**Hand-over after the visit to the fixture rental firm**

They rent modular fixtures to plants that rivet, glue and check small sheet-metal parts, and want a compact pneumatic power clamp: a closed body with one arm that swings onto the part. Hirers drop them, run them in dust, and feed them dry, oil-free air.

**What it must do**
- At 5 bar (6 bar at most), clamp with 28.5 Nm at the pivot and hold 80 Nm.
- Stay clamped if the air fails. A fitter must then free it by hand, without tools, with a push of no more than 150 N.
- Open 60 degrees to the rear, in about one second each way, with pads of up to 100 g.
- Run a million cycles between overhauls. Their depot changes seals with hand tools.

**What it must fit**
- Brackets 25 mm high, at front or rear: four M6 screws on 20 x 15 mm, faces 34 mm apart.
- Pads on the centre line, 25 mm in front of the pivot: 4 mm dowels and M4 screws in turn, 10 mm apart. The outermost screw is 76 mm above the pivot.
- Two M5 air fittings, both at the rear.
- Their customers' position switches: 4 mm round and 6 mm T-slot types.
- A 35 mm wide slot in the base plate, which the body below the arm must pass.
- Closed, with the arm upright: at most 230 high, 55 wide and 70 mm deep, without fittings.
- At most 800 g, because fixtures are carried by hand.

**Business**
- 1,500 a year.
- They will pay about €200, so our works cost should stay under €115.
- We have our usual machining, sheet-metal, grinding and assembly departments. Outside suppliers do castings, forgings, mouldings, profiles, springs, heat treatment and coating.

# The design

**What the numbers ask**

The outer pad screw is 76 mm from the pivot, so the clamp presses there with 28.5 / 0.076 = 375 N and must hold 80 / 0.076 = 1,053 N. The second load sizes the structure. It must last with the air off.

**1. Force from a slim body: a toggle**

A cylinder pushing straight on a 14 mm crank needs 28,500 / 14 = 2,036 N. At 5 bar that takes a 72 mm bore, twice the width of the slot, and it lets go when the air fails. A toggle multiplies the force near its dead point and locks just beyond it.

- Crank 14 mm, link 17 mm. The cylinder's axis runs 17 mm behind the arm's shaft, so the link lies almost square to the rod when closed.
- The clevis stops 0.4 mm past the dead point. At 80 Nm the link carries 80,000 / 14 = 5.7 kN, and 5,714 x 0.4 / 17 = 134 N of that presses the clevis onto its stop. The load itself keeps the clamp shut, if the 0.4 mm is there: the shells' general tolerance can take 0.2, and stop, clevis and crank take more. The stop must be ground to fit.
- The price is that full torque exists only next to the dead point. At mid-stroke it is about 4 Nm, so pads must be shimmed to the part.

**2. Bore: 25 mm**

I estimate that locking at 28.5 Nm takes 155 N at the piston, friction included. A 20 mm bore gives 157 N at 5 bar, which leaves nothing. A 32 mm bore with 3 mm walls is 38 wide and misses the slot. A 25 mm bore gives 491 mm² x 0.5 MPa = 245 N closing and 220 N opening, against an estimated need of 123 N to open. The body is 31 wide. The stroke for 60 degrees is 23.7 mm.

**3. Keeping the thrust off the rod**

The clevis pin stands 54.6 mm above the rod's bush. Even the clamping force of 2,036 N would bend an 8 mm rod to over 2,000 MPa. The thrust must go straight into the head.

- Sliding blocks lose: friction of 0.1 on 2,036 N is 204 N, and with some 20 N in the seals almost none of the 245 N remains.
- Two rollers on needles carry it, one on each side of the clevis. Each takes 2.86 kN at 80 Nm; its row of 22 needles bears 4.5 kN at rest.
- The rollers would dent bare aluminium, so they run on a hardened plate. A hardened rail in front of each takes over when the link pulls, with 0.12 mm of play.

**4. Shaft and arm**

The crank is one piece with the shaft. A keyed crank would put 80,000 / 6 = 13.3 kN on its key.

- The shaft turns in two PTFE-lined bushes, 12 x 14 x 8. They share 5,714 − 1,053 = 4,661 N, or about 25 MPa.
- A one-sided arm would send 80 Nm through one end of the shaft and pull the pad sideways. A U-arm over the head keeps the pad central and gives each 9 mm square 40 Nm, about 270 MPa in torsion.
- Each square sits in a notch, closed by a cap with two M5 screws. At 3.3 Nm they press with about 6.6 kN. On the square's 6.7 mm flat that resists 44 Nm, against 40: not enough, as tightening scatters by about a quarter. The 4 mm cap already bends to 3,300 x 4.9 / 22.7 mm³ = 710 MPa, so it must be thicker and its screws tighter.
- The tang is 8 x 15 mm. Its weakest section is at the screw hole 56 mm up: 1,053 x 20 / 131 mm³ = 160 MPa. The arm is 42CrMo4.
- The bridge passes the release pin's head by about 1 mm.

**5. A head that opens in the middle**

A one-piece housing would need deep pockets, reached from one side. Two shells open every pocket at the parting, none deeper than 12.5 mm. 1,500 a year at a works cost of €115 do not pay for die-casting tools, so both are milled from 6061-T6. In steel the frame would grow from about 0.37 kg to about 1 kg. Two dowels align the shells and two M4 screws close them.

The neck is 34 deep and 26 tall, to take the 25 mm brackets. In the worse mounting, at the front, an upper M6 screw sees about 3 kN at 80 Nm, on 7 mm of full thread.

**6. Cylinder, air and switches**

- The barrel is an extruded 6063-T6 profile, so switch slots and tie rod holes cost no milling. Round slots lie on one side, T-slots on the other.
- Three M3 tie rods hold it. A fourth would run into the rear ports. At 6 bar the two that lie diagonally across the axis carry nearly all of it, 295 / 2 = 148 N each.
- The lower port closes the clamp and the upper one opens it. A stroke takes 12 cm³ of compressed air, which M5 ports and a 3 mm riser pass easily in a second. The throttles belong to the fixture.
- The clamp has no wiring of its own. Switch leads leave through notches in the end cover, and a ring magnet on the piston works the switches.
- A spacer with a rubber bumper under the piston sets the opening angle.

**7. Freeing it by hand**

A pin in the head's roof pushes link and clevis back through the dead point. It travels 3.5 mm. I estimate 125 N at 28.5 Nm, but about 170 N at 41 Nm, where closing stalls. That is over 150 N, so the pin needs a built-in lever.

**Making**

- Milled: shells, end cover (6061-T6); clevis (16MnCr5); link, crank shaft, caps (42CrMo4); closed stop (O1).
- Turned: gland, piston, opening spacer (6061-T6); piston rod (303); release pin (420); clevis pin, crank pin, rollers (100Cr6).
- Sawn, hardened and ground: guide plate and rails (O1).
- Extruded, bored and hard anodised: barrel.
- Investment cast, then milled at feet, notches and tool faces: arm. Cut from solid it would start as 1.25 kg of steel.
- Die cut: bumper (NBR).
- Bought: bushes, needle sets, seals, magnet, wear ring, screws, tie rods, nuts, dowels, washer, clip.

**Assembly**

1. Fit seal, magnet and wear ring to the piston; seal, bush and O-ring to the gland; needles to the rollers; bushes to the crank.
2. Screw the rod into the clevis by its flats, with high-strength locker. Press the clevis pin, with the far roller on it, through clevis and link. Press in the crank pin and slide on the gland.
3. Grind the closed stop so that the clevis ends 0.4 mm past the dead point. Put the release pin through its O-ring and the closed stop, and clip it.
4. Press a bush and a rail into each shell. Lay dowels, plate, linkage and stop into the far shell; add the near roller and its washer. Grease, close, screw.
5. Fit tie rods and barrel. Put the piston in from below, so that no seal crosses a port, and tighten it with a pin driver, on medium-strength locker.
6. Give the end cover its O-ring, spacer and bumper, and draw it up with the nuts. Fit the arm and caps. Test for leaks, angle, lock and release.

For service, three nuts free the cover, and the piston unscrews through the open barrel. Both rod threads have the same torque, so with the same locker either could let go first. The clevis end therefore has high-strength locker and the piston end medium-strength, so that the piston comes off and the head stays shut. If the clevis end still lets go first, the head must be opened.

The rod seal lies under the pressed-in rod bush. A close throat of 8.5 mm below it would shut it in, and each change would need an open head and a press. The throat is therefore 10.5 mm wide. With piston and barrel off, the seal, 1.5 mm thick, passes the gap of (10.5 − 8) / 2 = 1.25 mm beside the rod, squeezed by a sixth. A brass hook pulls it out and a sleeve pushes the new one in, where a step of 0.25 mm all round holds it.

**Check against the brief**

| Target | Verdict |
|---|---|
| 28.5 Nm at 5 bar | To be tested; estimate 155 of 245 N |
| Hold 80 Nm, also without air | To be tested; needles at 2.86 of 4.5 kN, grip of the squares and tolerance of the lock are open |
| Free by hand, 150 N | Missed on tight pads, with an estimated 170 N at 41 Nm; 125 N at 28.5 Nm, to be tested |
| 60 degrees | Met where the piston touches the bumper, at 23.7 mm; each mm of squeeze adds 4 degrees |
| One second, 100 g pads | To be tested with throttles and bumper |
| A million cycles | To be tested |
| Seal change with hand tools | To be tested; the rod seal passes its throat squeezed by a sixth, but for both seals the piston's thread must let go before the clevis's |
| Brackets, pads, ports, switches | Met: M6 on 20 x 15, faces 34 apart; pad face 25 in front, outer screw 76 up; both M5 at the rear; 4 mm round and 6 mm T-slots |
| 35 mm slot | Met, 31 |
| 230 x 55 x 70 mm | Met, 208 x 50 x 61.5 |
| 800 g | Met, 660 g by the specification; the pieces may add up to 710 g, so weigh the first |
| Drops, dust and dry air | To be tested; the release pin has an O-ring, but the head breathes along the shaft, which needs a seal on each side |
| 1,500 a year, works cost €115 | Not costed; extruded barrel, cast arm, milled shells without die-casting tools and bought bearings serve it |

Still open: an open arm is not locked, so ask the firm whether it could fall shut without air where they mount it. An arm locked on nothing has about 0.9 degrees of play.

design.py (build123d, millimetres) builds the pieces and their assembly, and ends with product, the parts list, where each made piece names the folder of its shop programs. Its other words: bodies: what moves as one, the first standing still; joins: how the copies of a body hold; joints: a tree, each at 0 in the pose drawn; flexible: thin and springy; stops: copies that meet at the end of a range; loops: pins that close a linkage; couples: gears, screws, belts and cables; followers: pushed along until they touch; order: each copy with the way it comes from, and how far; show: about six seconds of the product at work; stands: false if it is held, hung or bolted down; mounted: what a wall, door or bench holds; pushed: stays until it is moved on; carries: the load of its use; yearly: how many are made in a year; spec: the ratings, loads, sizes and flows of such a product; aside: pushed off its place meanwhile; drives: what moves each axis; tools: tool points with their payload; tolerances: datums, sizes and fits that matter, by piece. Part 1 of 2:

FILE: design.py
"""Miniature pneumatic power clamp: 25 mm bore, toggle linkage, central U-arm closed at 180 degrees, 60 degrees of opening."""
import math

from build123d import *


# Fits and threads
RUN = 0.04  # running play, off the shaft
PRESS = 0.04  # interference of bushes and the spacer, on the shaft
PIN_RUN, PIN_PRESS = 0.03, 0.02  # the two ground linkage pins: play in their bearings, interference in the link's ground eyes
SLIP = 0.08  # spigots and anodised seats, off the shaft
ROOM = 0.05  # a side, round what lies in a pocket
DOWEL_POSITION, TRACK_PLACE = 0.015, 0.02  # in the shells: zone of each dowel hole; plus or minus on the wall behind the guide plate and on both walls of the rail's groove
LEAD_IN = 0.3
PITCH = {3: 0.5, 4: 0.7, 5: 0.8, 6: 1.0}
DRILL_POINT = 140

# Body: x to the front, z up the cylinder
WIDTH, DEPTH, EDGE = 31, 39, 1
STUD_OUT = 4  # the tie rods' ends, under the cover
COVER_T, BARREL_L, NECK_H = 9.5, 68.5, 26
NECK_DEPTH = 34
BARREL_Z = STUD_OUT + COVER_T
NECK_Z = BARREL_Z + BARREL_L

# Head: heights from the shaft
SHAFT_X, SHAFT_OVER_NECK = 17, 45
SHAFT_Z = NECK_Z + SHAFT_OVER_NECK
HEAD_FOOT = -SHAFT_OVER_NECK
CHIN_Z = HEAD_FOOT + NECK_H
HEAD_FRONT, HEAD_TOP, HEAD_R, CHIN = 27.5, 28, 8, 5
SHOULDER_Z, SHOULDER_LEAN = -3, 15
MOUNT_M, MOUNT_ACROSS, MOUNT_ALONG, MOUNT_THREAD, MOUNT_DRILL = 6, 20, 15, 8.5, 10  # fixture face, front and rear: 4 x M6 on 20 x 15, full thread 7 deep
MOUNT_ZS = [HEAD_FOOT + (NECK_H + way * MOUNT_ALONG) / 2 for way in (-1, 1)]
SHELL_SCREWS = [(-11.5, 4.5), (16, -12.5)]
SHELL_M, SHELL_SCREW_L, SHELL_CLEAR, SHELL_CBORE, SHELL_CBORE_H = 4, 20, 4.5, 8, 3.2  # for DIN 7984 low heads
SHELL_THREAD, SHELL_DRILL = 10.5, 12.5
DOWELS, DOWEL_D, DOWEL_L, DOWEL_HOLE = [(19.5, 24), (-11, -31)], 3, 12, 7  # m6 in H7, one in the crown and one in the neck

# Cylinder
BORE, BORE_LEAD = 25, 0.4
TIE_X, TIE_M, TIE_CLEAR, TIE_L = 14.5, 3, 3.4, 90
TIE_Y = 4.2
TIE_RODS = [(TIE_X, -TIE_Y), (TIE_X, TIE_Y), (-TIE_X, TIE_Y)]
TIE_THREAD, TIE_DRILL = 9, 11
NUT_AF, NUT_H, NUT_SEAT, NUT_SEAT_H = 5.5, 2.4, 7, 0.9  # the nuts stand 1.5 out of their spot faces, so that a socket grips them
PORT_M = 5  # two M5 air ports in the rear face, each with a flat of 9.5 for its sealing washer (ISO 16030)
PORT_IN, COVER_PORT_Z = 6, COVER_T / 2  # under the barrel's top; in the middle of the cover
PORT_Y = -1  # off the middle, for a wall to the rear tie rod
PORT_THREAD, PORT_DRILL = 5.7, 8.5  # full thread 4.5 deep (ISO 16030); the barrel's port is drilled through into the bore
COVER_PORT_DRILL, RISER_X, RISER_D = 12.5, -8.5, 3
C_SLOT_X, C_SLOT_D, C_SLOT_IN, C_SLOT_MOUTH = 8.5, 4.2, 2, 3  # round slot for 4 mm cylinder switches
T_SLOT_X, T_SLOT_W, T_SLOT_H, T_SLOT_MOUTH, T_SLOT_LIP, T_SLOT_R = 11.25, 6.5, 4, 5.1, 1, 0.4  # T-slot for 6 mm cylinder switches, on the far side
NOTCH_X, NOTCH_W, NOTCH_H = 10.5, 9, 4.2  # in the cover, where the switches enter their slots
SPIGOT_H, ORING_CORD, ORING_BORE, ORING_ROOT, ORING_GROOVE = 4, 1.5, 22, 22.5, 2

# Gland, piston and rod
ROD_D, ROD_L, ROD_M, ROD_END, ROD_TIP, ROD_RELIEF_D, ROD_RELIEF_L = 8, 53.5, 5, 9, 0.6, 3.8, 1.5
ROD_FLATS, ROD_FLATS_L = 7, 4  # for a spanner, under the clevis, where they never reach the bush
GLAND_BAND, GLAND_IN, GLAND_SKIRT_D = 4, 8.5, 23
GLAND_NECK_D, GLAND_NECK_H, GLAND_COLLAR_D, GLAND_COLLAR_H, GLAND_THROAT = 15, 2, 18, 3, 10.5  # the throat holds the rod seal by 0.25 a side, and lets it be hooked out from below
GLAND_TOP = GLAND_NECK_H + GLAND_COLLAR_H
COLLAR_PLAY, COLLAR_EDGE = 0.2, 0.5
COLLAR_GROOVE_D = GLAND_COLLAR_D + 0.4
ROD_BUSH_D, ROD_BUSH_L = 12, 8
ROD_SEAL_D, ROD_SEAL_L, ROD_SEAL_ROOM, LIP = 11, 2.6, 3.2, 0.15
PISTON_D, PISTON_L, PISTON_THREAD, PISTON_DRILL = 24.6, 16, 10.3, 11.7
KEY_HOLE_D, KEY_HOLE_L, KEY_HOLE_SPAN = 3, 4, 14  # under the piston, for a two-pin driver
SEAL_GROOVE = (18, 1.5, 2.8)  # root diameter, from the piston's top, width
MAGNET_GROOVE = (18, 5.5, 4.1)
WEAR_GROOVE = (22, 10.7, 4.1)
PISTON_SEAL_W, PISTON_SEAL_BITE, MAGNET_D, RING_W, RING_GAP = 2.2, 0.28, 24, 4, 1

# Toggle: the clevis goes just past the dead point, where the arm's load holds it against its stop
CRANK, LINK, OVER_CENTRE, OPENING = 14, 17, 0.4, 60
LINK_R, LINK_T, SIDE_PLAY = 4.75, 4, 0.1
ROD_PIN_Z = CRANK + OVER_CENTRE

# Rollers, each on a full row of 22 needles that bears 4.5 kN at rest
NEEDLES, NEEDLE_D, NEEDLE_L, NEEDLE_BORE = 22, 1, 5.8, 6.1
ROLLER_D, ROLLER_W, ROLLER_BORE, ROLLER_MOUTH = 11.5, NEEDLE_L, NEEDLE_BORE + 2 * NEEDLE_D, 0.15

# Clevis, and its pin: pressed into the link, with a head outside one roller and a washer outside the other
CLEVIS_W, CLEVIS_DEPTH, CLEVIS_TOP, CLEVIS_L, CLEVIS_SLOT, CLEVIS_THREAD = 8, 10.5, 6, 21.5, 6, 11.5
CLEVIS_GAP = LINK_T + 4 * SIDE_PLAY
SADDLE_Z, SADDLE_W, SADDLE_R = 4.5, 8, 2  # in the ears' tops, to pass the release pin's tip
ROLLER_Y = CLEVIS_W / 2 + SIDE_PLAY
CLEVIS_PIN_D = NEEDLE_BORE - PIN_RUN
PIN_SHOULDER_Y = ROLLER_Y + ROLLER_W + SIDE_PLAY
PIN_HEAD_D, PIN_HEAD_H, PIN_SPIGOT_D, WASHER_BORE, WASHER_T = 9, 0.9, 4.2, 4.3, 0.8  # ISO 7089 M4
CLEVIS_PIN_L = 2 * (PIN_SHOULDER_Y + PIN_HEAD_H)

# Crank, and its pin: pressed into the link, it turns in a bush in each ear
CRANK_W, HUB_R, EAR_R, FORK_FLOOR, FORK_LEAN, FORK_ROOT_R = 13, 7, 6, 7.2, 25, 0.5
FORK_GAP = LINK_T + 2 * SIDE_PLAY
PIN_BUSH_BORE, PIN_BUSH_D, PIN_BUSH_L = 6, 8, 4
PIN_BUSH_Y = (CRANK_W + FORK_GAP) / 4 - PIN_BUSH_L / 2  # sunk 0.2 in its ear on both sides
CRANK_PIN_D, CRANK_PIN_L = PIN_BUSH_BORE - PIN_RUN, CRANK_W - 2 * LEAD_IN
EYES = [(0, CLEVIS_PIN_D - PIN_PRESS), (LINK, CRANK_PIN_D - PIN_PRESS)]
JOURNAL_D, JOURNAL_ROOT_R, BUSH_D, BUSH_L, BUSH_MOUTH, BUSH_LIP_D = 12, 0.5, 14, 8, 0.4, 12.5
ROOM_DEPTH = CRANK_W / 2 + SIDE_PLAY  # the shells' milled floors set the crank's end play
BUSH_Y = ROOM_DEPTH + 0.3  # a bush that is 0.25 too long still lies under the floor

# Hardened track: a plate behind the rollers, and a rail in front of each
PLATE_T, PLATE_L, PLATE_END_PLAY = 2.5, 39.7, 0.25
KEY_W, KEY_PLAY = 22, 0.15  # width of guide plate and stop, which reach into both shells
RAIL_H, RAIL_L, RAIL_Z, RAIL_PRESS, TRACK_PLAY = 5, 30, 3, 0.06, 0.12
RAIL_T = PLATE_T + RAIL_PRESS  # ground to h6
RAIL_X, RAIL_DEPTH = ROLLER_D / 2 + TRACK_PLAY + RAIL_T / 2, ROOM_DEPTH + 2 * SIDE_PLAY + RAIL_H
STOP_L, STOP_H = 14.5, 5.5
STOP_Z = ROD_PIN_Z + CLEVIS_TOP

# Pockets in each shell, by their depth from the parting
TRACK_DEPTH, KEY_DEPTH = PIN_SHOULDER_Y + KEY_PLAY, KEY_W / 2 + KEY_PLAY
TUNNEL_X, ROOM_FRONT, ROOM_TOP, ROOM_SILL, POCKET_R = 6, 25, 20.5, -8.5, 1.6
STOP_EDGE = POCKET_R  # the stop's chamfers clear its pocket's corners, so that it seats on the roof
SILL_X, SILL_KNEE, SILL_FOOT, SILL_R, CORNER_R = 10, -15, -21, 2, 3.5
TRACK_END, TRACK_ROOM = -20.3, 0.2  # the lowest place of the rollers' axis; round rollers and pin
LIGHTENING_AT, LIGHTENING_W, LIGHTENING_H, LIGHTENING_DEPTH = (-13.75, -6), 7.5, 10, 12.5

# Release pin: guided in the closed stop and in the shells' roof, over 6.4 in all
RELEASE_X, RELEASE_D, RELEASE_HEAD_D, RELEASE_HEAD_H, RELEASE_EDGE, RELEASE_TRAVEL = -1, 5, 7.5, 2, 0.5, 3.5
RELEASE_Z = ROD_PIN_Z + LINK_R
RELEASE_L = HEAD_TOP + RELEASE_TRAVEL - RELEASE_Z
RELEASE_TIP_D, RELEASE_LIFT = 4, 0.3  # the clip lets it out only so much further, 0.9 under the arm's bridge
CLIP_Z, CLIP_GROOVE_D, CLIP_D, CLIP_T, CLIP_ROOM_D = 1.5, 3.2, 7, 0.6, 8  # DIN 6799 3.2
CLIP_ROOM_H = RELEASE_Z + CLIP_Z + CLIP_T + RELEASE_LIFT - STOP_Z
WIPER_CORD, WIPER_ROOM_D, WIPER_ROOM_H = 1, 6.6, 1.3

# Arm: from the shaft
SQUARE, SQUARE_CORNERS, SQUARE_END = 9, 11.2, 0.3
ARM_OUT, ARM_IN = 50, 33
LEG_T = (ARM_OUT - ARM_IN) / 2
LEG_Y = (ARM_OUT + ARM_IN) / 4
ARM_TIP, TANG_BACK, TANG_DEPTH, TANG_W, TIP_EDGE = 81, 10, 15, 8, 0.5
ARM_FRONT = TANG_BACK + TANG_DEPTH  # the pad is screwed on here; on the tang's back when the arm is fitted at 90 degrees
BRIDGE_IN, BRIDGE_OUT, BRIDGE_R_IN, BRIDGE_R_OUT, TANG_ROOT_R = 39.5, 47, 3, 5, 5
FOOT_L, HEEL_Z, HEEL_LEAN, HEEL_R, THROAT_R = 25, 11, 15, 8, 10
CAP_GAP = 0.3  # it stays open, so that each cap bears on the square alone and its screws set the grip
FOOT_Z = CAP_GAP - (SQUARE - RUN) / 2
TOOL_X0, TOOL_STEP, TOOL_DOWEL, TOOL_SCREW = 46, 10, 4, 4.5  # tool face: 2 x 4 H7 and 2 x M4 clearance, in turn
TOOL_HOLES = [(TOOL_X0 + k * TOOL_STEP, (TOOL_DOWEL, TOOL_SCREW)[k % 2]) for k in range(4)]
CAP_T, CAP_SPAN, CAP_M, CAP_CLEAR, CAP_SCREW_L = 4, 16.5, 5, 5.5, 12
CAP_THREAD, CAP_DRILL = 9.3, 11
SHOULDER_Y = ARM_IN / 2 - SIDE_PLAY


def rod_pin_height(angle):
    """Height of the clevis pin over the shaft when the arm is open by this angle."""
    a = math.radians(angle)
    return CRANK * math.cos(a) - math.sqrt(LINK**2 - (SHAFT_X - CRANK * math.sin(a)) ** 2)


# Stroke and opening stop; a spacer of 2.7 mm gives 105 degrees
STROKE = ROD_PIN_Z - rod_pin_height(OPENING)
CLEVIS_Z = SHAFT_Z + ROD_PIN_Z
CLEVIS_FOOT = CLEVIS_TOP - CLEVIS_L
PISTON_Z = CLEVIS_Z + CLEVIS_FOOT - ROD_L
BUMPER_D, BUMPER_T, BUMPER_GRIP = 10, 3, 0.5
SPACER_D, SPACER_PEG_D, SPACER_PEG_L, SPACER_HOLE = 13, 10, 5, 6
SPACER_Z = BARREL_Z + SPIGOT_H
SPACER_H = round(PISTON_Z - PISTON_L - STROKE - BUMPER_T / 2 - SPACER_Z, 1)

UP = (Align.CENTER, Align.CENTER, Align.MIN)
DOWN = (Align.CENTER, Align.CENTER, Align.MAX)


# Features that several pieces share

def rounded_polygon(corners):
    """A face through corners (x, y) or (x, y, radius)."""
    with BuildSketch(mode=Mode.PRIVATE) as sketch:
        Polygon(*[c[:2] for c in corners], align=None)
        for x, y, radius in (c for c in corners if len(c) == 3):
            fillet(sketch.vertices().sort_by_distance((x, y, 0))[0], radius)
    face = sketch.face()
    return face if face.normal_at().Z > 0 else -face


def turned(profile, axis=Axis.Z):
    """A round piece from its half section (radius, place along the axis)."""
    with BuildPart() as piece:
        with BuildSketch(Plane.XZ if axis == Axis.Z else Plane.XY) as section:
            add(rounded_polygon(profile))
        revolve(section.sketch, axis)
    return piece.part


def ring(bore, outer, length, edge=0.0, mouth=0.0):
    """Half section of a ring that stands on z = 0; edge chamfers it outside, mouth inside."""
    r, R = bore / 2, outer / 2
    rim = [(R - edge, 0), (R, edge), (R, length - edge), (R - edge, length)] if edge else [(R, 0), (R, length)]
    return rim + ([(r + mouth, length), (r, length - mouth), (r, mouth), (r + mouth, 0)] if mouth else [(r, length), (r, 0)])


def drilled(at, into, d, depth, thread=0):
    """The room of a blind hole with its drill point; with thread, d is the thread's size and that much of it is tapped."""
    r = (d - PITCH[d] if thread else d) / 2
    mouth = [(d / 2, 0), (d / 2, thread), (r, thread)] if thread else [(r, 0)]
    point = r / math.tan(math.radians(DRILL_POINT / 2))
    with BuildPart(mode=Mode.PRIVATE) as hole:
        with BuildSketch(Plane.XZ) as section:
            Polygon((0, 0), *mouth, (r, depth), (0, depth + point), align=None)
        revolve(section.sketch, Axis.Z)
    return Plane(at, z_dir=into) * hole.part


def lead_in(at, into, d, size=LEAD_IN):
    """The room of a chamfer at a hole's mouth."""
    return Solid.make_cone(d / 2 + size, d / 2 - size, 2 * size, Plane(at, z_dir=into))


def pin_hole(x, z, d, width):
    """The room of a hole of the linkage along y, chamfered at both mouths."""
    r, c, half = d / 2, LEAD_IN, width / 2
    with BuildPart(mode=Mode.PRIVATE) as hole:
        with BuildSketch() as section:
            Polygon((0, -half), (r + c, -half), (r, c - half), (r, half - c), (r + c, half), (0, half), align=None)
        revolve(section.sketch, Axis.Y)
    return Pos(x, 0, z) * hole.part


def body_section():
    with BuildSketch(mode=Mode.PRIVATE) as sketch:
        Rectangle(DEPTH, WIDTH)
        chamfer(sketch.vertices(), EDGE)
    return sketch.sketch


# Head

def head_outline():
    neck, rear = NECK_DEPTH / 2, -DEPTH / 2
    crown = rear + (HEAD_TOP - SHOULDER_Z) * math.tan(math.radians(SHOULDER_LEAN))
    return rounded_polygon([(-neck, HEAD_FOOT), (neck, HEAD_FOOT), (neck, CHIN_Z), (HEAD_FRONT - CHIN, CHIN_Z), (HEAD_FRONT, CHIN_Z + CHIN),
                            (HEAD_FRONT, HEAD_TOP, HEAD_R), (crown, HEAD_TOP, HEAD_R), (rear, SHOULDER_Z), (rear, CHIN_Z), (-neck, CHIN_Z)])


def linkage_room():
    """Tunnel for rod and clevis, and the sweep of link and crank through 105 degrees."""
    foot = HEAD_FOOT + GLAND_COLLAR_H
    return rounded_polygon([(-TUNNEL_X, foot, CORNER_R), (TUNNEL_X, foot, CORNER_R), (TUNNEL_X, SILL_FOOT), (SILL_X, SILL_KNEE, CORNER_R),
                            (SILL_X, ROOM_SILL, SILL_R), (ROOM_FRONT, ROOM_SILL, ROOM_FRONT - SHAFT_X), (ROOM_FRONT, ROOM_TOP, CORNER_R), (-TUNNEL_X, ROOM_TOP, CORNER_R)])


def upright_slot(x, bottom, top, width):
    """From the centre of one round end to the other."""
    with BuildSketch(mode=Mode.PRIVATE) as sketch:
        with Locations((x, (bottom + top) / 2)):
            SlotCenterToCenter(top - bottom, width, rotation=90)
    return sketch.face()


def roller_track():
    """It runs out into the stop's pocket."""
    r, top = ROLLER_D / 2 + TRACK_ROOM, STOP_Z + CORNER_R + POCKET_R
    with BuildSketch(mode=Mode.PRIVATE) as sketch:
        add(rounded_polygon([(-r, TRACK_END), (r, TRACK_END), (r, top, CORNER_R), (-r, top, CORNER_R)]))
        with Locations((0, TRACK_END)):
            Circle(r)
    return sketch.face()


def pin_lane():
    """For the head and the washer of the clevis pin, with the rollers on the plate or on the rails."""
    return upright_slot(TRACK_PLAY / 2, TRACK_END, ROD_PIN_Z, PIN_HEAD_D + TRACK_PLAY + 2 * TRACK_ROOM)


def plate_slot(grow=0.0):
    width = PLATE_T + 2 * ROOM
    return upright_slot(-ROLLER_D / 2 - PLATE_T + width / 2, STOP_Z - PLATE_L - 2 * PLATE_END_PLAY, STOP_Z + POCKET_R, width + 2 * grow)


def rail_groove():
    return upright_slot(RAIL_X, RAIL_Z - RAIL_L / 2, RAIL_Z + RAIL_L / 2, PLATE_T)


def stop_pocket(grow=0.0):
    with BuildSketch(mode=Mode.PRIVATE) as sketch:
        with Locations((RELEASE_X, STOP_Z + STOP_H / 2 - ROOM)):
            RectangleRounded(STOP_L + 2 * (ROOM + grow), STOP_H + 2 * (ROOM + grow), POCKET_R + grow)
    return sketch.face()


def lightening_pocket():
    with BuildSketch(mode=Mode.PRIVATE) as sketch:
        with Locations(LIGHTENING_AT):
            RectangleRounded(LIGHTENING_W, LIGHTENING_H, CORNER_R)
    return sketch.face()


def shell(side):
    """Half of head and neck: side is -1 for the near one, 1 for the far one. Origin on the rod's axis, level with the shaft."""
    outer, inward = side * WIDTH / 2, (0, side, 0)
    with BuildPart() as piece:
        with BuildSketch(Plane.XZ) as outline:
            add(head_outline())
        extrude(outline.sketch, WIDTH / 2, dir=inward)
        chamfer([e for e in piece.edges() if abs(e.center().Y - outer) < 1e-6 and e.center().Z > CHIN_Z + 1e-6], EDGE)

        for pocket, depth in ((linkage_room(), ROOM_DEPTH), (roller_track(), TRACK_DEPTH), (pin_lane(), KEY_DEPTH), (plate_slot(), KEY_DEPTH),
                              (rail_groove(), RAIL_DEPTH), (stop_pocket(), KEY_DEPTH), (lightening_pocket(), LIGHTENING_DEPTH)):
            extrude(Plane.XZ * pocket, depth, dir=inward, mode=Mode.SUBTRACT)
        for pocket in (plate_slot, stop_pocket):  # lead-ins
            loft([Plane.XZ * pocket(LEAD_IN), Plane.XZ.offset(-side * LEAD_IN) * pocket()], ruled=True, mode=Mode.SUBTRACT)

        # Seat of the shaft bush, with a lip to press it against
        with Locations(Plane((SHAFT_X, 0, 0), z_dir=inward)):
            Cylinder(BUSH_D / 2, BUSH_Y + BUSH_L, align=UP, mode=Mode.SUBTRACT)
            Cylinder(BUSH_LIP_D / 2, WIDTH / 2, align=UP, mode=Mode.SUBTRACT)
        add(lead_in((SHAFT_X, side * ROOM_DEPTH, 0), inward, BUSH_D), mode=Mode.SUBTRACT)

        # Half seats of the gland and the release pin
        with Locations((0, 0, HEAD_FOOT)):
            Cylinder(GLAND_NECK_D / 2, GLAND_TOP, align=UP, mode=Mode.SUBTRACT)
        with Locations((0, 0, HEAD_FOOT + GLAND_NECK_H)):
            Cylinder(COLLAR_GROOVE_D / 2, GLAND_COLLAR_H, align=UP, mode=Mode.SUBTRACT)
        with Locations((RELEASE_X, 0, HEAD_TOP)):
            Cylinder(RELEASE_D / 2, STOP_H / 2, align=DOWN, mode=Mode.SUBTRACT)

        for x, z in DOWELS:
            add(drilled((x, 0, z), inward, DOWEL_D, DOWEL_HOLE), mode=Mode.SUBTRACT)
            add(lead_in((x, 0, z), inward, DOWEL_D), mode=Mode.SUBTRACT)
        for x, z in SHELL_SCREWS:
            if side > 0:
                add(drilled((x, 0, z), inward, SHELL_M, SHELL_DRILL, SHELL_THREAD), mode=Mode.SUBTRACT)
            else:
                with Locations(Plane((x, outer, z), z_dir=inward)):
                    CounterBoreHole(SHELL_CLEAR / 2, SHELL_CBORE / 2, SHELL_CBORE_H, WIDTH / 2)
        for way in (-1, 1):
            for z in MOUNT_ZS:
                add(drilled((way * NECK_DEPTH / 2, side * MOUNT_ACROSS / 2, z), (-way, 0, 0), MOUNT_M, MOUNT_DRILL, MOUNT_THREAD), mode=Mode.SUBTRACT)
        for x, y in TIE_RODS:
            if y * side > 0:
                add(drilled((x, y, HEAD_FOOT), (0, 0, 1), TIE_M, TIE_DRILL, TIE_THREAD), mode=Mode.SUBTRACT)
    return piece.part


def make_near_shell():
    return shell(-1)


def make_far_shell():
    return shell(1)


# Cylinder

def barrel_section(bore=BORE):
    with BuildSketch(mode=Mode.PRIVATE) as sketch:
        add(body_section())
        Circle(bore / 2, mode=Mode.SUBTRACT)
        with Locations(*TIE_RODS):
            Circle(TIE_CLEAR / 2, mode=Mode.SUBTRACT)
        for way in (-1, 1):
            with Locations((way * C_SLOT_X, -WIDTH / 2 + C_SLOT_IN)):
                Circle(C_SLOT_D / 2, mode=Mode.SUBTRACT)
                Rectangle(C_SLOT_MOUTH, 2 * C_SLOT_IN, align=(Align.CENTER, Align.MAX), mode=Mode.SUBTRACT)
            with Locations((way * T_SLOT_X, WIDTH / 2 - T_SLOT_H)):
                RectangleRounded(T_SLOT_W, T_SLOT_H - T_SLOT_LIP, T_SLOT_R, align=(Align.CENTER, Align.MIN), mode=Mode.SUBTRACT)
                Rectangle(T_SLOT_MOUTH, 2 * T_SLOT_H, align=(Align.CENTER, Align.MIN), mode=Mode.SUBTRACT)
    return sketch.sketch


def make_barrel():
    port = (-DEPTH / 2, PORT_Y, BARREL_L - PORT_IN)
    with BuildPart() as piece:
        extrude(barrel_section(), BARREL_L)
        for z, way in ((0, 1), (BARREL_L, -1)):  # 30 degree lead-ins for the seals
            add(Solid.make_cone(BORE / 2 + BORE_LEAD, BORE / 2, BORE_LEAD / math.tan(math.radians(30)), Plane((0, 0, z), z_dir=(0, 0, way))), mode=Mode.SUBTRACT)
        add(drilled(port, (1, 0, 0), PORT_M, PORT_DRILL, PORT_THREAD), mode=Mode.SUBTRACT)
    return piece.part


def cover_outline():
    with BuildSketch(mode=Mode.PRIVATE) as sketch:
        add(body_section())
        with GridLocations(2 * NOTCH_X, WIDTH, 2, 2):
            Rectangle(NOTCH_W, 2 * NOTCH_H, mode=Mode.SUBTRACT)
    return sketch.face()


def make_end_cover():
    top, r, land = COVER_T + SPIGOT_H, (BORE - SLIP) / 2, (SPIGOT_H - ORING_GROOVE) / 2
    with BuildPart() as piece:
        extrude(cover_outline(), COVER_T)
        with BuildSketch(Plane.XZ):
            Polygon((0, COVER_T), (r, COVER_T), (r, COVER_T + land), (ORING_ROOT / 2, COVER_T + land), (ORING_ROOT / 2, top - land), (r, top - land),
                    (r, top - LEAD_IN), (r - LEAD_IN, top), (0, top), align=None)
        revolve(axis=Axis.Z)
        with Locations(*[Plane((x, y, 0), z_dir=(0, 0, -1)) for x, y in TIE_RODS]):
            CounterBoreHole(TIE_CLEAR / 2, NUT_SEAT / 2, NUT_SEAT_H, COVER_T)
        add(drilled((0, 0, top), (0, 0, -1), SPACER_PEG_D, SPACER_HOLE), mode=Mode.SUBTRACT)
        add(lead_in((0, 0, top), (0, 0, -1), SPACER_PEG_D), mode=Mode.SUBTRACT)
        # The closing air comes in from the rear and rises beside the spacer
        add(drilled((-DEPTH / 2, PORT_Y, COVER_PORT_Z), (1, 0, 0), PORT_M, COVER_PORT_DRILL, PORT_THREAD), mode=Mode.SUBTRACT)
        add(drilled((RISER_X, PORT_Y, top), (0, 0, -1), RISER_D, top - COVER_PORT_Z), mode=Mode.SUBTRACT)
    return piece.part


def gland_outside():
    """From the collar down; z = 0 is the barrel's top. The opening air flows round the skirt."""
    r, neck, collar, skirt = (BORE - SLIP) / 2, (GLAND_NECK_D - SLIP) / 2, GLAND_COLLAR_D / 2, GLAND_SKIRT_D / 2
    land, top, under, c, e = (GLAND_BAND - ORING_GROOVE) / 2, GLAND_TOP - COLLAR_PLAY, GLAND_NECK_H + COLLAR_PLAY, LEAD_IN, COLLAR_EDGE
    return [(collar - e, top), (collar, top - e), (collar, under + e), (collar - e, under), (neck, under), (neck, 0), (r - c, 0), (r, -c), (r, -land),
            (ORING_ROOT / 2, -land), (ORING_ROOT / 2, land - GLAND_BAND), (r, land - GLAND_BAND), (r, c - GLAND_BAND), (r - c, -GLAND_BAND),
            (skirt, -GLAND_BAND), (skirt, -GLAND_IN)]


def gland_inside():
    """From the top down: seat of the rod bush, room of the rod seal, throat."""
    top, c = GLAND_TOP - COLLAR_PLAY, LEAD_IN
    seat = top - ROD_BUSH_L
    return [(ROD_BUSH_D / 2 + c, top), (ROD_BUSH_D / 2, top - c), (ROD_BUSH_D / 2, seat), (ROD_SEAL_D / 2, seat), (ROD_SEAL_D / 2, seat - ROD_SEAL_ROOM),
            (GLAND_THROAT / 2, seat - ROD_SEAL_ROOM), (GLAND_THROAT / 2, c - GLAND_IN), (GLAND_THROAT / 2 + c, -GLAND_IN)]


def make_gland():
    return turned(gland_outside() + gland_inside()[::-1])


def make_piston():
    """z = 0 is its top."""
    r, c = PISTON_D / 2, LEAD_IN
    grooves = [p for root, down, width in (SEAL_GROOVE, MAGNET_GROOVE, WEAR_GROOVE) for p in ((r, -down), (root / 2, -down), (root / 2, -down - width), (r, -down - width))]
    with BuildPart() as piece:
        with BuildSketch(Plane.XZ):
            Polygon((0, 0), (r - c, 0), (r, -c), *grooves, (r, c - PISTON_L), (r - c, -PISTON_L), (0, -PISTON_L), align=None)
        revolve(axis=Axis.Z)
        add(drilled((0, 0, 0), (0, 0, -1), ROD_M, PISTON_DRILL, PISTON_THREAD), mode=Mode.SUBTRACT)
        add(lead_in((0, 0, 0), (0, 0, -1), ROD_M), mode=Mode.SUBTRACT)
        for way in (-1, 1):
            add(drilled((way * KEY_HOLE_SPAN / 2, 0, -PISTON_L), (0, 0, 1), KEY_HOLE_D, KEY_HOLE_L), mode=Mode.SUBTRACT)
    return piece.part


def make_piston_rod():
    """Of cold-drawn bar (EN 10088-3, yield 400 MPa or more). Both ends are drawn up to their shoulders with 2 Nm, on high-strength thread locker in the clevis and medium-strength in the piston, which must let go first; z = 0 is the lower shoulder."""
    r, m, relief, c = (ROD_D - RUN) / 2, ROD_M / 2, ROD_RELIEF_D / 2, ROD_TIP
    end = [(r, -2 * LEAD_IN), (r - LEAD_IN, 0), (relief, 0), (relief, ROD_RELIEF_L), (m, ROD_RELIEF_L), (m, ROD_END - c), (m - c, ROD_END), (0, ROD_END)]
    with BuildPart() as piece:
        with BuildSketch(Plane.XZ):
            Polygon(*[(x, -z) for x, z in end[::-1]], *[(x, ROD_L + z) for x, z in end], align=None)
        revolve(axis=Axis.Z)
        with BuildSketch(Plane.XY.offset(ROD_L)):
            Circle(ROD_D)
            Rectangle(ROD_FLATS, ROD_D, mode=Mode.SUBTRACT)
        extrude(amount=-ROD_FLATS_L, mode=Mode.SUBTRACT)
    return piece.part


def make_opening_spacer():
    r, peg, c, floor = SPACER_D / 2, (SPACER_PEG_D + PRESS) / 2, LEAD_IN, SPACER_H - BUMPER_T / 2
    return turned([(0, -SPACER_PEG_L), (peg - c, -SPACER_PEG_L), (peg, 2 * c - SPACER_PEG_L), (peg, 0), (r, 0), (r, SPACER_H - c), (r - c, SPACER_H),
                   (BUMPER_D / 2 + c, SPACER_H), (BUMPER_D / 2, SPACER_H - c), (BUMPER_D / 2, floor), (0, floor)])


def make_bumper():
    with BuildPart() as piece:
        Cylinder((BUMPER_D + BUMPER_GRIP) / 2, BUMPER_T, align=UP)
    return piece.part


# Toggle: each piece has its pins along y

def saddle():
    with BuildSketch(mode=Mode.PRIVATE) as sketch:
        with Locations((0, SADDLE_Z + SADDLE_R)):
            SlotOverall(SADDLE_W, 2 * SADDLE_R)
    return sketch.face()


def make_clevis():
    """Origin on its pin. The ears' horns land on the closed stop, and their cheeks guide the needles."""
    with BuildPart() as piece:
        with Locations((0, 0, CLEVIS_TOP)):
            Box(CLEVIS_DEPTH, CLEVIS_W, CLEVIS_L, align=DOWN)
        with BuildSketch(Plane.YZ):
            with Locations((0, CLEVIS_L / 2 - CLEVIS_SLOT)):
                RectangleRounded(CLEVIS_GAP, CLEVIS_L, FORK_ROOT_R)
        extrude(amount=CLEVIS_DEPTH, both=True, mode=Mode.SUBTRACT)
        extrude(Plane.XZ * saddle(), CLEVIS_W, both=True, mode=Mode.SUBTRACT)
        add(pin_hole(0, 0, NEEDLE_BORE, CLEVIS_W), mode=Mode.SUBTRACT)
        with Locations((0, 0, CLEVIS_FOOT)):
            Cylinder(ROD_M / 2, CLEVIS_THREAD, align=UP, mode=Mode.SUBTRACT)
        add(lead_in((0, 0, CLEVIS_FOOT), (0, 0, 1), ROD_M), mode=Mode.SUBTRACT)
    return piece.part


def link_outline():
    with BuildSketch(mode=Mode.PRIVATE) as sketch:
        with Locations((LINK / 2, 0)):
            SlotCenterToCenter(LINK, 2 * LINK_R)
    return sketch.face()


def make_link():
    """Origin on the clevis pin; the crank pin lies along x. Its chamfers lead it into both forks."""
    with BuildPart() as piece:
        extrude(Plane.XZ.offset(-LINK_T / 2) * link_outline(), LINK_T, dir=(0, -1, 0))
        chamfer(piece.edges().filter_by(Axis.Y, reverse=True), LEAD_IN)
        for x, d in EYES:
            add(pin_hole(x, 0, d, LINK_T), mode=Mode.SUBTRACT)
    return piece.part


def crank_outline():
    lean = math.asin((HUB_R - EAR_R) / CRANK)
    hub, ear = (HUB_R * math.cos(lean), HUB_R * math.sin(lean)), (EAR_R * math.cos(lean), CRANK + EAR_R * math.sin(lean))
    with BuildSketch(mode=Mode.PRIVATE) as sketch:
        with BuildLine():
            Line(hub, ear)
            ThreePointArc(ear, (0, CRANK + EAR_R), (-ear[0], ear[1]))
            Line((-ear[0], ear[1]), (-hub[0], hub[1]))
            ThreePointArc((-hub[0], hub[1]), (0, -HUB_R), hub)
        make_face()
    return sketch.face()


def square_outline():
    with BuildSketch(mode=Mode.PRIVATE) as sketch:
        Rectangle(SQUARE - RUN, SQUARE - RUN)
        Circle(SQUARE_CORNERS / 2, mode=Mode.INTERSECT)
    return sketch.face()


def make_crank_shaft():
    r, end = (JOURNAL_D - RUN) / 2, ARM_OUT / 2
    with BuildPart() as piece:
        with BuildSketch():
            Polygon((0, -SHOULDER_Y), (r - LEAD_IN, -SHOULDER_Y), (r, LEAD_IN - SHOULDER_Y), (r, SHOULDER_Y - LEAD_IN), (r - LEAD_IN, SHOULDER_Y), (0, SHOULDER_Y), align=None)
        revolve(axis=Axis.Y)
        extrude(Plane.XZ * square_outline(), end, both=True)  # 9 mm squares for the arm
        chamfer([e for e in piece.edges() if abs(abs(e.center().Y) - end) < 1e-6], SQUARE_END)
        extrude(Plane.XZ * crank_outline(), CRANK_W / 2, both=True)
        fillet([e for e in piece.edges().filter_by(GeomType.CIRCLE) if abs(e.radius - r) < 1e-6 and abs(e.arc_center.Y) < BUSH_Y], JOURNAL_ROOT_R)
        # The fork's floor leans to clear the link at mid-stroke
        with BuildSketch(Plane.YZ.rotated((0, -FORK_LEAN, 0))):
            with Locations((0, FORK_FLOOR + CRANK)):
                RectangleRounded(FORK_GAP, 2 * CRANK, FORK_ROOT_R)
        extrude(amount=2 * CRANK, both=True, mode=Mode.SUBTRACT)
        add(pin_hole(0, CRANK, PIN_BUSH_D, CRANK_W), mode=Mode.SUBTRACT)
    return piece.part


def clevis_pin_profile():
    """From the spigot to the head; z = 0 is the middle of the link."""
    r, head, spigot, y, end, c = CLEVIS_PIN_D / 2, PIN_HEAD_D / 2, PIN_SPIGOT_D / 2, PIN_SHOULDER_Y, CLEVIS_PIN_L / 2, LEAD_IN
    return [(spigot - c / 2, -end), (spigot, c / 2 - end), (spigot, -y), (r - c, -y), (r, c - y), (r, y), (head, y), (head, end - c), (head - c, end)]


def make_clevis_pin():
    return turned([(0, -CLEVIS_PIN_L / 2), *clevis_pin_profile(), (0, CLEVIS_PIN_L / 2)])


def make_crank_pin():
    return turned(ring(0, CRANK_PIN_D, CRANK_PIN_L, LEAD_IN))


def make_roller():
    return turned(ring(ROLLER_BORE, ROLLER_D, ROLLER_W, LEAD_IN, ROLLER_MOUTH))


def make_guide_rail():
    """It takes the rollers when the link pulls. Its chamfers lead it into its groove, and the roller past it."""
    with BuildPart() as piece:
        Box(RAIL_L, RAIL_H, RAIL_T)
        chamfer(piece.edges().filter_by(Axis.X), LEAD_IN)
    return piece.part


def make_guide_plate():
    """The rollers run on its face at x = 0; it hangs down from z = 0."""
    with BuildPart() as piece:
        Box(PLATE_T, KEY_W, PLATE_L, align=(Align.MAX, Align.CENTER, Align.MAX))
    return piece.part


def make_closed_stop():
    """Ends the stroke just past the dead point, and guides the release pin."""
    with BuildPart() as piece:
        Box(STOP_L, KEY_W, STOP_H, align=UP)
        chamfer(piece.edges().filter_by(Axis.Y), STOP_EDGE)
        Cylinder(CLIP_ROOM_D / 2, CLIP_ROOM_H, align=UP, mode=Mode.SUBTRACT)
        with Locations((0, 0, STOP_H)):
            CounterBoreHole(RELEASE_D / 2, WIPER_ROOM_D / 2, WIPER_ROOM_H, STOP_H)
        add(lead_in((0, 0, STOP_H - WIPER_ROOM_H), (0, 0, -1), RELEASE_D), mode=Mode.SUBTRACT)
    return piece.part


def make_release_pin():
    r, head, groove, top, c, e = (RELEASE_D - SLIP) / 2, RELEASE_HEAD_D / 2, CLIP_GROOVE_D / 2, RELEASE_L + RELEASE_HEAD_H, LEAD_IN, RELEASE_EDGE
    tip = RELEASE_TIP_D / 2
    return turned([(0, 0), (tip - c, 0), (tip, c), (tip, CLIP_Z), (groove, CLIP_Z), (groove, CLIP_Z + CLIP_T + ROOM), (r, CLIP_Z + CLIP_T + ROOM), (r, RELEASE_L),
                   (head - c, RELEASE_L), (head, RELEASE_L + c), (head, top - e), (head - e, top), (0, top)])


# Arm: origin on the shaft

def arm_side(foot=FOOT_Z):
    heel, toe = -FOOT_L / 2, FOOT_L / 2
    throat = HEEL_Z + (TANG_BACK - heel) * math.tan(math.radians(HEEL_LEAN))
    drop = [(toe, foot)] if foot < FOOT_Z else []
    return rounded_polygon([(heel, foot), *drop, (toe, FOOT_Z), (ARM_FRONT, FOOT_Z + ARM_FRONT - toe), (ARM_FRONT, ARM_TIP), (TANG_BACK, ARM_TIP),
                            (TANG_BACK, throat, THROAT_R), (heel, HEEL_Z, HEEL_R)])


def arm_front(foot=FOOT_Z):
    half = [(ARM_IN / 2, BRIDGE_IN, BRIDGE_R_IN), (ARM_IN / 2, foot), (ARM_OUT / 2, foot), (ARM_OUT / 2, BRIDGE_OUT, BRIDGE_R_OUT), (TANG_W / 2, BRIDGE_OUT, TANG_ROOT_R),
            (TANG_W / 2, ARM_TIP - TIP_EDGE), (TANG_W / 2 - TIP_EDGE, ARM_TIP)]
    return rounded_polygon(half + [(-y, *rest) for y, *rest in half[::-1]])


def make_arm():
    with BuildPart() as piece:
        extrude(Plane.XZ * arm_side(), ARM_OUT, both=True)
        extrude(Plane.YZ * arm_front(), ARM_OUT, both=True, mode=Mode.INTERSECT)
        Box(SQUARE, ARM_OUT, SQUARE - RUN, mode=Mode.SUBTRACT)
        for x in (-CAP_SPAN / 2, CAP_SPAN / 2):
            for y in (-LEG_Y, LEG_Y):
                add(drilled((x, y, FOOT_Z), (0, 0, 1), CAP_M, CAP_DRILL, CAP_THREAD), mode=Mode.SUBTRACT)
        for z, d in TOOL_HOLES:
            with Locations(Plane((ARM_FRONT, 0, z), z_dir=(1, 0, 0))):
                Hole(d / 2, TANG_DEPTH)
    return piece.part


def make_cap():
    """z = 0 is the face on the square."""
    with BuildPart() as piece:
        Box(FOOT_L, LEG_T, CAP_T, align=DOWN)
        with GridLocations(CAP_SPAN, 0, 2, 1):
            Hole(CAP_CLEAR / 2)
    return piece.part


# Bought parts

def socket_screw(m, length, head_d, head_h, key):
    c, e = m / 10, head_h / 10
    with BuildPart() as piece:
        with BuildSketch(Plane.XZ):
            Polygon((0, -length), (m / 2 - c, -length), (m / 2, c - length), (m / 2, 0), (head_d / 2, 0), (head_d / 2, head_h - e), (head_d / 2 - e, head_h), (0, head_h), align=None)
        revolve(axis=Axis.Z)
        with BuildSketch(Plane.XY.offset(head_h)):
            RegularPolygon(key / 2, 6, major_radius=False)
        extrude(amount=-0.55 * m, mode=Mode.SUBTRACT)
    return piece.part


def o_ring(bore, cord):
    with BuildPart() as piece:
        Torus((bore + cord) / 2, cord / 2)
    return piece.part


def make_shell_screw():
    """DIN 7984."""
    return socket_screw(SHELL_M, SHELL_SCREW_L, 7, 2.8, 2.5)


def make_cap_screw():
    """ISO 4762."""
    return socket_screw(CAP_M, CAP_SCREW_L, 8.5, 5, 4)


def make_tie_rod():
    return turned([(r, z - TIE_L) for r, z in ring(0, TIE_M, TIE_L, LEAD_IN)])


def make_tie_nut():
    with BuildPart() as piece:
        with BuildSketch():
            RegularPolygon(NUT_AF / 2, 6, major_radius=False)
            Circle(TIE_M / 2, mode=Mode.SUBTRACT)
        extrude(amount=NUT_H)
    return piece.part


def make_dowel():
    return turned(ring(0, DOWEL_D, DOWEL_L, LEAD_IN))


def make_shaft_bush():
    """The chamfer at z = 0 clears the journal's root."""
    r, R = JOURNAL_D / 2, (BUSH_D + PRESS) / 2
    return turned([(r + BUSH_MOUTH, 0), (R, 0), (R, BUSH_L - LEAD_IN), (R - LEAD_IN, BUSH_L), (r, BUSH_L), (r, BUSH_MOUTH)])


def make_pin_bush():
    return turned(ring(PIN_BUSH_BORE, PIN_BUSH_D + PRESS, PIN_BUSH_L, LEAD_IN))


def make_needle_set():
    return turned(ring(NEEDLE_BORE, ROLLER_BORE, NEEDLE_L))


def make_pin_washer():
    return turned(ring(WASHER_BORE, PIN_HEAD_D, WASHER_T))


def make_rod_bush():
    return turned(ring(ROD_D, ROD_BUSH_D + PRESS, ROD_BUSH_L, LEAD_IN))


def make_rod_seal():
    """Its lips point down, toward the pressure."""
    r, R, mid = ROD_D / 2, ROD_SEAL_D / 2, (ROD_D + ROD_SEAL_D) / 4
    return turned([(r - LIP, 0), (mid - 2 * LIP, 0), (mid, ROD_SEAL_L / 2), (mid + 2 * LIP, 0), (R + LIP, 0), (R, ROD_SEAL_L), (r, ROD_SEAL_L)])


def make_piston_seal():
    root = SEAL_GROOVE[0]
    with BuildPart() as piece:
        with BuildSketch(Plane.XZ):
            with Locations(((root + BORE) / 4, 0)):
                SlotOverall((BORE - root) / 2 + 2 * PISTON_SEAL_BITE, PISTON_SEAL_W)
        revolve(axis=Axis.Z)
    return piece.part


def split_ring(bore, outer):
    """It opens to pass over the piston's lands."""
    with BuildPart() as piece:
        with BuildSketch():
            Circle(outer / 2)
            Circle(bore / 2, mode=Mode.SUBTRACT)
            Rectangle(outer, RING_GAP, align=(Align.MIN, Align.CENTER), mode=Mode.SUBTRACT)
        extrude(amount=RING_W)
    return piece.part


def make_magnet():
    return split_ring(MAGNET_GROOVE[0], MAGNET_D)


def make_wear_ring():
    return split_ring(WEAR_GROOVE[0], BORE - RUN)


def make_cylinder_o_ring():
    return o_ring(ORING_BORE, ORING_CORD)


def make_pin_o_ring():
    return o_ring(RELEASE_D, WIPER_CORD)


def make_pin_clip():
    with BuildPart() as piece:
        with BuildSketch():
            Circle(CLIP_D / 2)
            Circle(CLIP_GROOVE_D / 2, mode=Mode.SUBTRACT)
            Rectangle(CLIP_D, 0.85 * CLIP_GROOVE_D, align=(Align.MIN, Align.CENTER), mode=Mode.SUBTRACT)
        extrude(amount=CLIP_T)
    return piece.part


def facing(at, way):
    """The place of a part whose z points this way."""
    return Location(Plane(at, z_dir=way))

NEAR, FAR, BELOW, ABOVE = (0, -1, 0), (0, 1, 0), (0, 0, -1), (0, 0, 1)
CAP_Z = SHAFT_Z - (SQUARE - RUN) / 2
ROD_BUSH_Z = NECK_Z + GLAND_TOP - COLLAR_PLAY - ROD_BUSH_L

if __name__ == "__main__":
    shaft_bush, dowel, shell_screw, tie_rod, tie_nut = make_shaft_bush(), make_dowel(), make_shell_screw(), make_tie_rod(), make_tie_nut()
    cylinder_o_ring, roller, needle_set, cap, cap_screw = make_cylinder_o_ring(), make_roller(), make_needle_set(), make_cap(), make_cap_screw()
    guide_rail, pin_bush = make_guide_rail(), make_pin_bush()
    assembly = Compound(children=[
        Location((0, 0, SHAFT_Z)) * make_far_shell(),  # Far shell-1
        Location((0, 0, SHAFT_Z)) * make_near_shell(),  # Near shell-1
        *[facing((SHAFT_X, way[1] * BUSH_Y, SHAFT_Z), way) * shaft_bush for way in (FAR, NEAR)],  # Shaft bush
        *[facing((x, DOWEL_L / 2, SHAFT_Z + z), NEAR) * dowel for x, z in DOWELS],  # Dowel
        *[facing((x, SHELL_CBORE_H - WIDTH / 2, SHAFT_Z + z), NEAR) * shell_screw for x, z in SHELL_SCREWS],  # Shell screw
        Location((-ROLLER_D / 2, 0, SHAFT_Z + STOP_Z - PLATE_END_PLAY)) * make_guide_plate(),  # Guide plate-1
        *[Location((RAIL_X, way[1] * (RAIL_DEPTH - RAIL_H / 2), SHAFT_Z + RAIL_Z), (0, 90, 0)) * guide_rail for way in (FAR, NEAR)],  # Guide rail
        Location((RELEASE_X, 0, SHAFT_Z + STOP_Z)) * make_closed_stop(),  # Closed stop-1
        Location((RELEASE_X, 0, SHAFT_Z + STOP_Z + STOP_H - WIPER_ROOM_H + WIPER_CORD / 2)) * make_pin_o_ring(),  # Pin O-ring-1
        Location((RELEASE_X, 0, SHAFT_Z + RELEASE_Z)) * make_release_pin(),  # Release pin-1
        Location((RELEASE_X, 0, SHAFT_Z + RELEASE_Z + CLIP_Z)) * make_pin_clip(),  # Pin clip-1
        Location((0, 0, BARREL_Z)) * make_barrel(),  # Barrel-1
        Location((0, 0, NECK_Z)) * make_gland(),  # Gland-1
        Location((0, 0, ROD_BUSH_Z)) * make_rod_bush(),  # Rod bush-1
        Location((0, 0, ROD_BUSH_Z - ROD_SEAL_L)) * make_rod_seal(),  # Rod seal-1
        *[Location((0, 0, z)) * cylinder_o_ring for z in (NECK_Z - GLAND_BAND / 2, BARREL_Z + SPIGOT_H / 2)],  # Cylinder O-ring
        Location((0, 0, STUD_OUT)) * make_end_cover(),  # End cover-1
        Location((0, 0, SPACER_Z)) * make_opening_spacer(),  # Opening spacer-1
        Location((0, 0, SPACER_Z + SPACER_H - BUMPER_T / 2)) * make_bumper(),  # Bumper-1
        *[facing((x, y, 0), BELOW) * tie_rod for x, y in TIE_RODS],  # Tie rod
        *[Location((x, y, STUD_OUT + NUT_SEAT_H - NUT_H)) * tie_nut for x, y in TIE_RODS],  # Tie nut
        Location((0, 0, PISTON_Z)) * make_piston(),  # Piston-1
        Location((0, 0, PISTON_Z - SEAL_GROOVE[1] - SEAL_GROOVE[2] / 2)) * make_piston_seal(),  # Piston seal-1
        Location((0, 0, PISTON_Z - MAGNET_GROOVE[1] - (MAGNET_GROOVE[2] + RING_W) / 2)) * make_magnet(),  # Magnet-1
        Location((0, 0, PISTON_Z - WEAR_GROOVE[1] - (WEAR_GROOVE[2] + RING_W) / 2)) * make_wear_ring(),  # Wear ring-1
        Location((0, 0, PISTON_Z)) * make_piston_rod(),  # Piston rod-1
        Location((0, 0, CLEVIS_Z)) * make_clevis(),  # Clevis-1
        facing((0, 0, CLEVIS_Z), FAR) * make_clevis_pin(),  # Clevis pin-1
        facing((0, -PIN_SHOULDER_Y, CLEVIS_Z), NEAR) * make_pin_washer(),  # Pin washer-1
        *[facing((0, way[1] * ROLLER_Y, CLEVIS_Z), way) * roller for way in (FAR, NEAR)],  # Roller
        *[facing((0, way[1] * ROLLER_Y, CLEVIS_Z), way) * needle_set for way in (FAR, NEAR)],  # Needle set
        Location((0, 0, CLEVIS_Z), (0, math.degrees(math.asin(OVER_CENTRE / LINK)), 0)) * make_link(),  # Link-1
        Location((SHAFT_X, 0, SHAFT_Z)) * make_crank_shaft(),  # Crank shaft-1
        *[facing((SHAFT_X, way[1] * PIN_BUSH_Y, SHAFT_Z + CRANK), way) * pin_bush for way in (FAR, NEAR)],  # Pin bush
        facing((SHAFT_X, CRANK_PIN_L / 2, SHAFT_Z + CRANK), NEAR) * make_crank_pin(),  # Crank pin-1
        Location((SHAFT_X, 0, SHAFT_Z)) * make_arm(),  # Arm-1
        *[Location((SHAFT_X, y, CAP_Z)) * cap for y in (-LEG_Y, LEG_Y)],  # Cap
        *[facing((SHAFT_X + x, y, CAP_Z - CAP_T), BELOW) * cap_screw for y in (-LEG_Y, LEG_Y) for x in (-CAP_SPAN / 2, CAP_SPAN / 2)],  # Cap screw
    ])


def copies(name, count):
    return [f"{name}-{k + 1}" for k in range(count)]


def thread(male, d, start, end):
    return {"male": male, "d": d, "pitch": PITCH[d], "from": list(start), "to": list(end)}


def put(names, way, travel):
    return {"put": [names] if isinstance(names, str) else names, "from": list(way), "travel": travel}


PISTON_AREA = math.pi * BORE**2 / 4
TOOL_POINT = [SHAFT_X + ARM_FRONT, 0, SHAFT_Z + TOOL_HOLES[-1][0]]
CLAMPING_NM, HOLDING_NM = 28.5, 80
FREED = RELEASE_TRAVEL + 0.5  # the piston goes further than the release pin, since the link tilts under it


def shell_threads(side):
    mounts = [thread(False, MOUNT_M, (way * NECK_DEPTH / 2, side * MOUNT_ACROSS / 2, z), (way * (NECK_DEPTH / 2 - MOUNT_THREAD), side * MOUNT_ACROSS / 2, z))
              for way in (-1, 1) for z in MOUNT_ZS]
    return mounts + [thread(False, TIE_M, (x, y, HEAD_FOOT), (x, y, HEAD_FOOT + TIE_THREAD)) for x, y in TIE_RODS if y * side > 0]


def shell_tolerances(side):
    """The dowel holes close the head without fitting; the walls behind guide plate and rail set the rollers' play, and the groove's lip the grip on the rail."""
    dowels = [{"at": [x, side * DOWEL_HOLE / 2, z], "d": DOWEL_D, "size": "H7", "position": DOWEL_POSITION} for x, z in DOWELS]
    walls = [{"at": [x, side * (ROOM_DEPTH + TRACK_DEPTH) / 2, RAIL_Z], "place": TRACK_PLACE} for x in (-ROLLER_D / 2 - PLATE_T, RAIL_X + PLATE_T / 2)]
    lip = {"at": [RAIL_X - PLATE_T / 2, side * (TRACK_DEPTH + RAIL_DEPTH) / 2, RAIL_Z], "place": TRACK_PLACE}
    return {"general": "ISO 2768-mK", "features": [*dowels, *walls, lip]}


def port_thread(z):
    return [thread(False, PORT_M, (-DEPTH / 2, PORT_Y, z), (PORT_THREAD - DEPTH / 2, PORT_Y, z))]


product = {
    "name": "Pneumatic power clamp",
    "yearly": 1500,
    "pieces": {
        "Far shell": {"folder": "far_shell", "material": "aluminium 6061-T6", "finish": "aluminium", "threads": shell_threads(1)},
        "Near shell": {"folder": "near_shell", "material": "aluminium 6061-T6", "finish": "aluminium", "threads": shell_threads(-1)},
        "Barrel": {"folder": "barrel", "material": "aluminium 6063-T6", "finish": "aluminium", "threads": port_thread(BARREL_L - PORT_IN)},
        "End cover": {"folder": "end_cover", "material": "aluminium 6061-T6", "finish": "aluminium", "threads": port_thread(COVER_PORT_Z)},
        "Gland": {"folder": "gland", "material": "aluminium 6061-T6", "finish": "aluminium"},
        "Piston": {"folder": "piston", "material": "aluminium 6061-T6", "finish": "aluminium", "threads": [thread(False, ROD_M, (0, 0, 0), (0, 0, -PISTON_THREAD))]},
        "Piston rod": {"folder": "piston_rod", "material": "stainless steel 303", "finish": "stainless steel",
                       "threads": [thread(True, ROD_M, (0, 0, -ROD_RELIEF_L), (0, 0, -ROD_END)), thread(True, ROD_M, (0, 0, ROD_L + ROD_RELIEF_L), (0, 0, ROD_L + ROD_END))]},
        "Opening spacer": {"folder": "opening_spacer", "material": "aluminium 6061-T6", "finish": "aluminium"},
        "Bumper": {"folder": "bumper", "material": "rubber NBR", "finish": "black rubber"},
        "Clevis": {"folder": "clevis", "material": "case-hardening steel 16MnCr5", "finish": "steel",
                   "threads": [thread(False, ROD_M, (0, 0, CLEVIS_FOOT), (0, 0, -CLEVIS_SLOT))]},
        "Clevis pin": {"folder": "clevis_pin", "material": "bearing steel 100Cr6", "finish": "steel"},
        "Roller": {"folder": "roller", "material": "bearing steel 100Cr6", "finish": "steel"},
        "Link": {"folder": "link", "material": "alloy steel 42CrMo4", "finish": "steel"},
        "Crank pin": {"folder": "crank_pin", "material": "bearing steel 100Cr6", "finish": "steel"},
        "Crank shaft": {"folder": "crank_shaft", "material": "alloy steel 42CrMo4", "finish": "polished steel"},
        "Guide plate": {"folder": "guide_plate", "material": "tool steel O1", "finish": "steel"},
        "Guide rail": {"folder": "guide_rail", "material": "tool steel O1", "finish": "steel"},
        "Closed stop": {"folder": "closed_stop", "material": "tool steel O1", "finish": "steel"},
        "Release pin": {"folder": "release_pin", "material": "stainless steel 420", "finish": "stainless steel"},
        "Arm": {"folder": "arm", "material": "alloy steel 42CrMo4", "finish": "blackened steel"},
        "Cap": {"folder": "cap", "material": "alloy steel 42CrMo4", "finish": "blackened steel"},
        # The cap screws take 3.3 Nm, which presses each square with 6.6 kN. Screws, nuts, tie rods and the piston rod have thread locker, which the joins leave out
        "Shell screw": {"bought": f"low-head socket cap screw DIN 7984 M{SHELL_M}x{SHELL_SCREW_L}", "material": "bolt steel 23MnB4", "finish": "blackened steel",
                        "threads": [thread(True, SHELL_M, (0, 0, 0), (0, 0, -SHELL_SCREW_L))]},
        "Cap screw": {"bought": f"ISO4762 M{CAP_M}x{CAP_SCREW_L}", "finish": "blackened steel"},
        "Tie rod": {"bought": f"ROD M{TIE_M}x{TIE_L}"},
        "Tie nut": {"bought": f"ISO4032 M{TIE_M}"},
        "Dowel": {"bought": f"ISO2338 {DOWEL_D}x{DOWEL_L}"},
        "Pin washer": {"bought": "ISO7089 M4"},  # hardened, 300 HV
        "Pin clip": {"bought": f"DIN6799 {CLIP_GROOVE_D}"},
        "Cylinder O-ring": {"bought": f"ORING {ORING_BORE}x{ORING_CORD}", "material": "rubber NBR"},
        "Pin O-ring": {"bought": f"ORING {RELEASE_D}x{WIPER_CORD}", "material": "rubber NBR"},
        "Shaft bush": {"bought": "steel-backed PTFE plain bush ISO 3547 12x14x8", "material": "phosphor bronze", "finish": "bronze", "grams": 2.5},
        "Pin bush": {"bought": "steel-backed PTFE plain bush ISO 3547 6x8x4", "material": "phosphor bronze", "finish": "bronze", "grams": 0.6},
        "Needle set": {"bought": f"full-complement needle roller set, {NEEDLES} needles DIN 5402 {NEEDLE_D}x{NEEDLE_L}", "material": "bearing steel 100Cr6", "finish": "steel", "grams": 0.8},
        "Rod bush": {"bought": "sintered bronze bush ISO 2795 8x12x8", "material": "sintered bronze", "finish": "bronze", "grams": 3.3},
        "Rod seal": {"bought": "pneumatic rod lip seal NBR 8x11x2.6", "material": "rubber NBR", "finish": "black rubber", "grams": 0.15},
        "Piston seal": {"bought": "double-acting pneumatic piston seal NBR 25x18x2.2", "material": "rubber NBR", "finish": "black rubber", "grams": 0.7},
        "Magnet": {"bought": "split rubber-bonded ring magnet 24x18x4", "material": "rubber NBR", "finish": "brown rubber", "grams": 2.9},
        "Wear ring": {"bought": "split piston wear ring PTFE 25x22x4", "material": "PTFE", "finish": "white plastic", "grams": 0.9, "flexible": True},
    },
    "tolerances": {"Far shell": shell_tolerances(1), "Near shell": shell_tolerances(-1)},
    "bodies": {
        "frame": ["Far shell-1", "Near shell-1", "Barrel-1"],
        "rod": ["Piston-1", "Piston seal-1", "Magnet-1", "Wear ring-1", "Piston rod-1", "Clevis-1"],
        "far roller": ["Roller-1", "Needle set-1"],
        "near roller": ["Roller-2", "Needle set-2"],
        "link": ["Link-1", "Clevis pin-1", "Pin washer-1", "Crank pin-1"],
        "arm": ["Crank shaft-1", *copies("Pin bush", 2), "Arm-1", *copies("Cap", 2), *copies("Cap screw", 4)],
        "release pin": ["Release pin-1", "Pin clip-1"],
    },
    "joins": [
        ["Shaft bush-1", "Far shell-1", "press"], ["Shaft bush-2", "Near shell-1", "press"],
        ["Guide rail-1", "Far shell-1", "press"], ["Guide rail-2", "Near shell-1", "press"],
        ["Pin bush-1", "Crank shaft-1", "press"], ["Pin bush-2", "Crank shaft-1", "press"],
        ["Rod bush-1", "Gland-1", "press"], ["Opening spacer-1", "End cover-1", "press"], ["Bumper-1", "Opening spacer-1", "press"],
        ["Crank pin-1", "Link-1", "press"], ["Clevis pin-1", "Link-1", "press"],
    ],
    "joints": [
        {"name": "piston", "type": "slide", "on": "frame", "moves": "rod", "at": [0, 0, PISTON_Z], "axis": [0, 0, 1], "range": [-STROKE, 0]},
        {"name": "link", "type": "hinge", "on": "rod", "moves": "link", "at": [0, 0, CLEVIS_Z], "axis": [0, -1, 0]},
        # At the dead point the arm goes a hair past its closed place.
        {"name": "arm", "type": "hinge", "on": "frame", "moves": "arm", "at": [SHAFT_X, 0, SHAFT_Z], "axis": [0, -1, 0], "range": [-0.1, OPENING]},
        {"name": "far roller", "type": "hinge", "on": "link", "moves": "far roller", "at": [0, ROLLER_Y + ROLLER_W / 2, CLEVIS_Z], "axis": [0, 1, 0]},
        {"name": "near roller", "type": "hinge", "on": "link", "moves": "near roller", "at": [0, -ROLLER_Y - ROLLER_W / 2, CLEVIS_Z], "axis": [0, 1, 0]},
        {"name": "release", "type": "slide", "on": "frame", "moves": "release pin", "at": [RELEASE_X, 0, SHAFT_Z + HEAD_TOP], "axis": [0, 0, 1], "range": [-RELEASE_TRAVEL, 0]},
    ],
    "loops": [{"between": ["link", "arm"], "at": [SHAFT_X, 0, SHAFT_Z + CRANK], "axis": [0, 1, 0]}],
    "couples": [{"follows": f"{side} roller", "drive": "piston", "between": [f"Roller-{k + 1}", "Guide plate-1"], "friction": True} for k, side in enumerate(("far", "near"))],
    "followers": [{"joint": "release", "between": ["Release pin-1", "Link-1"], "pushed": True}],
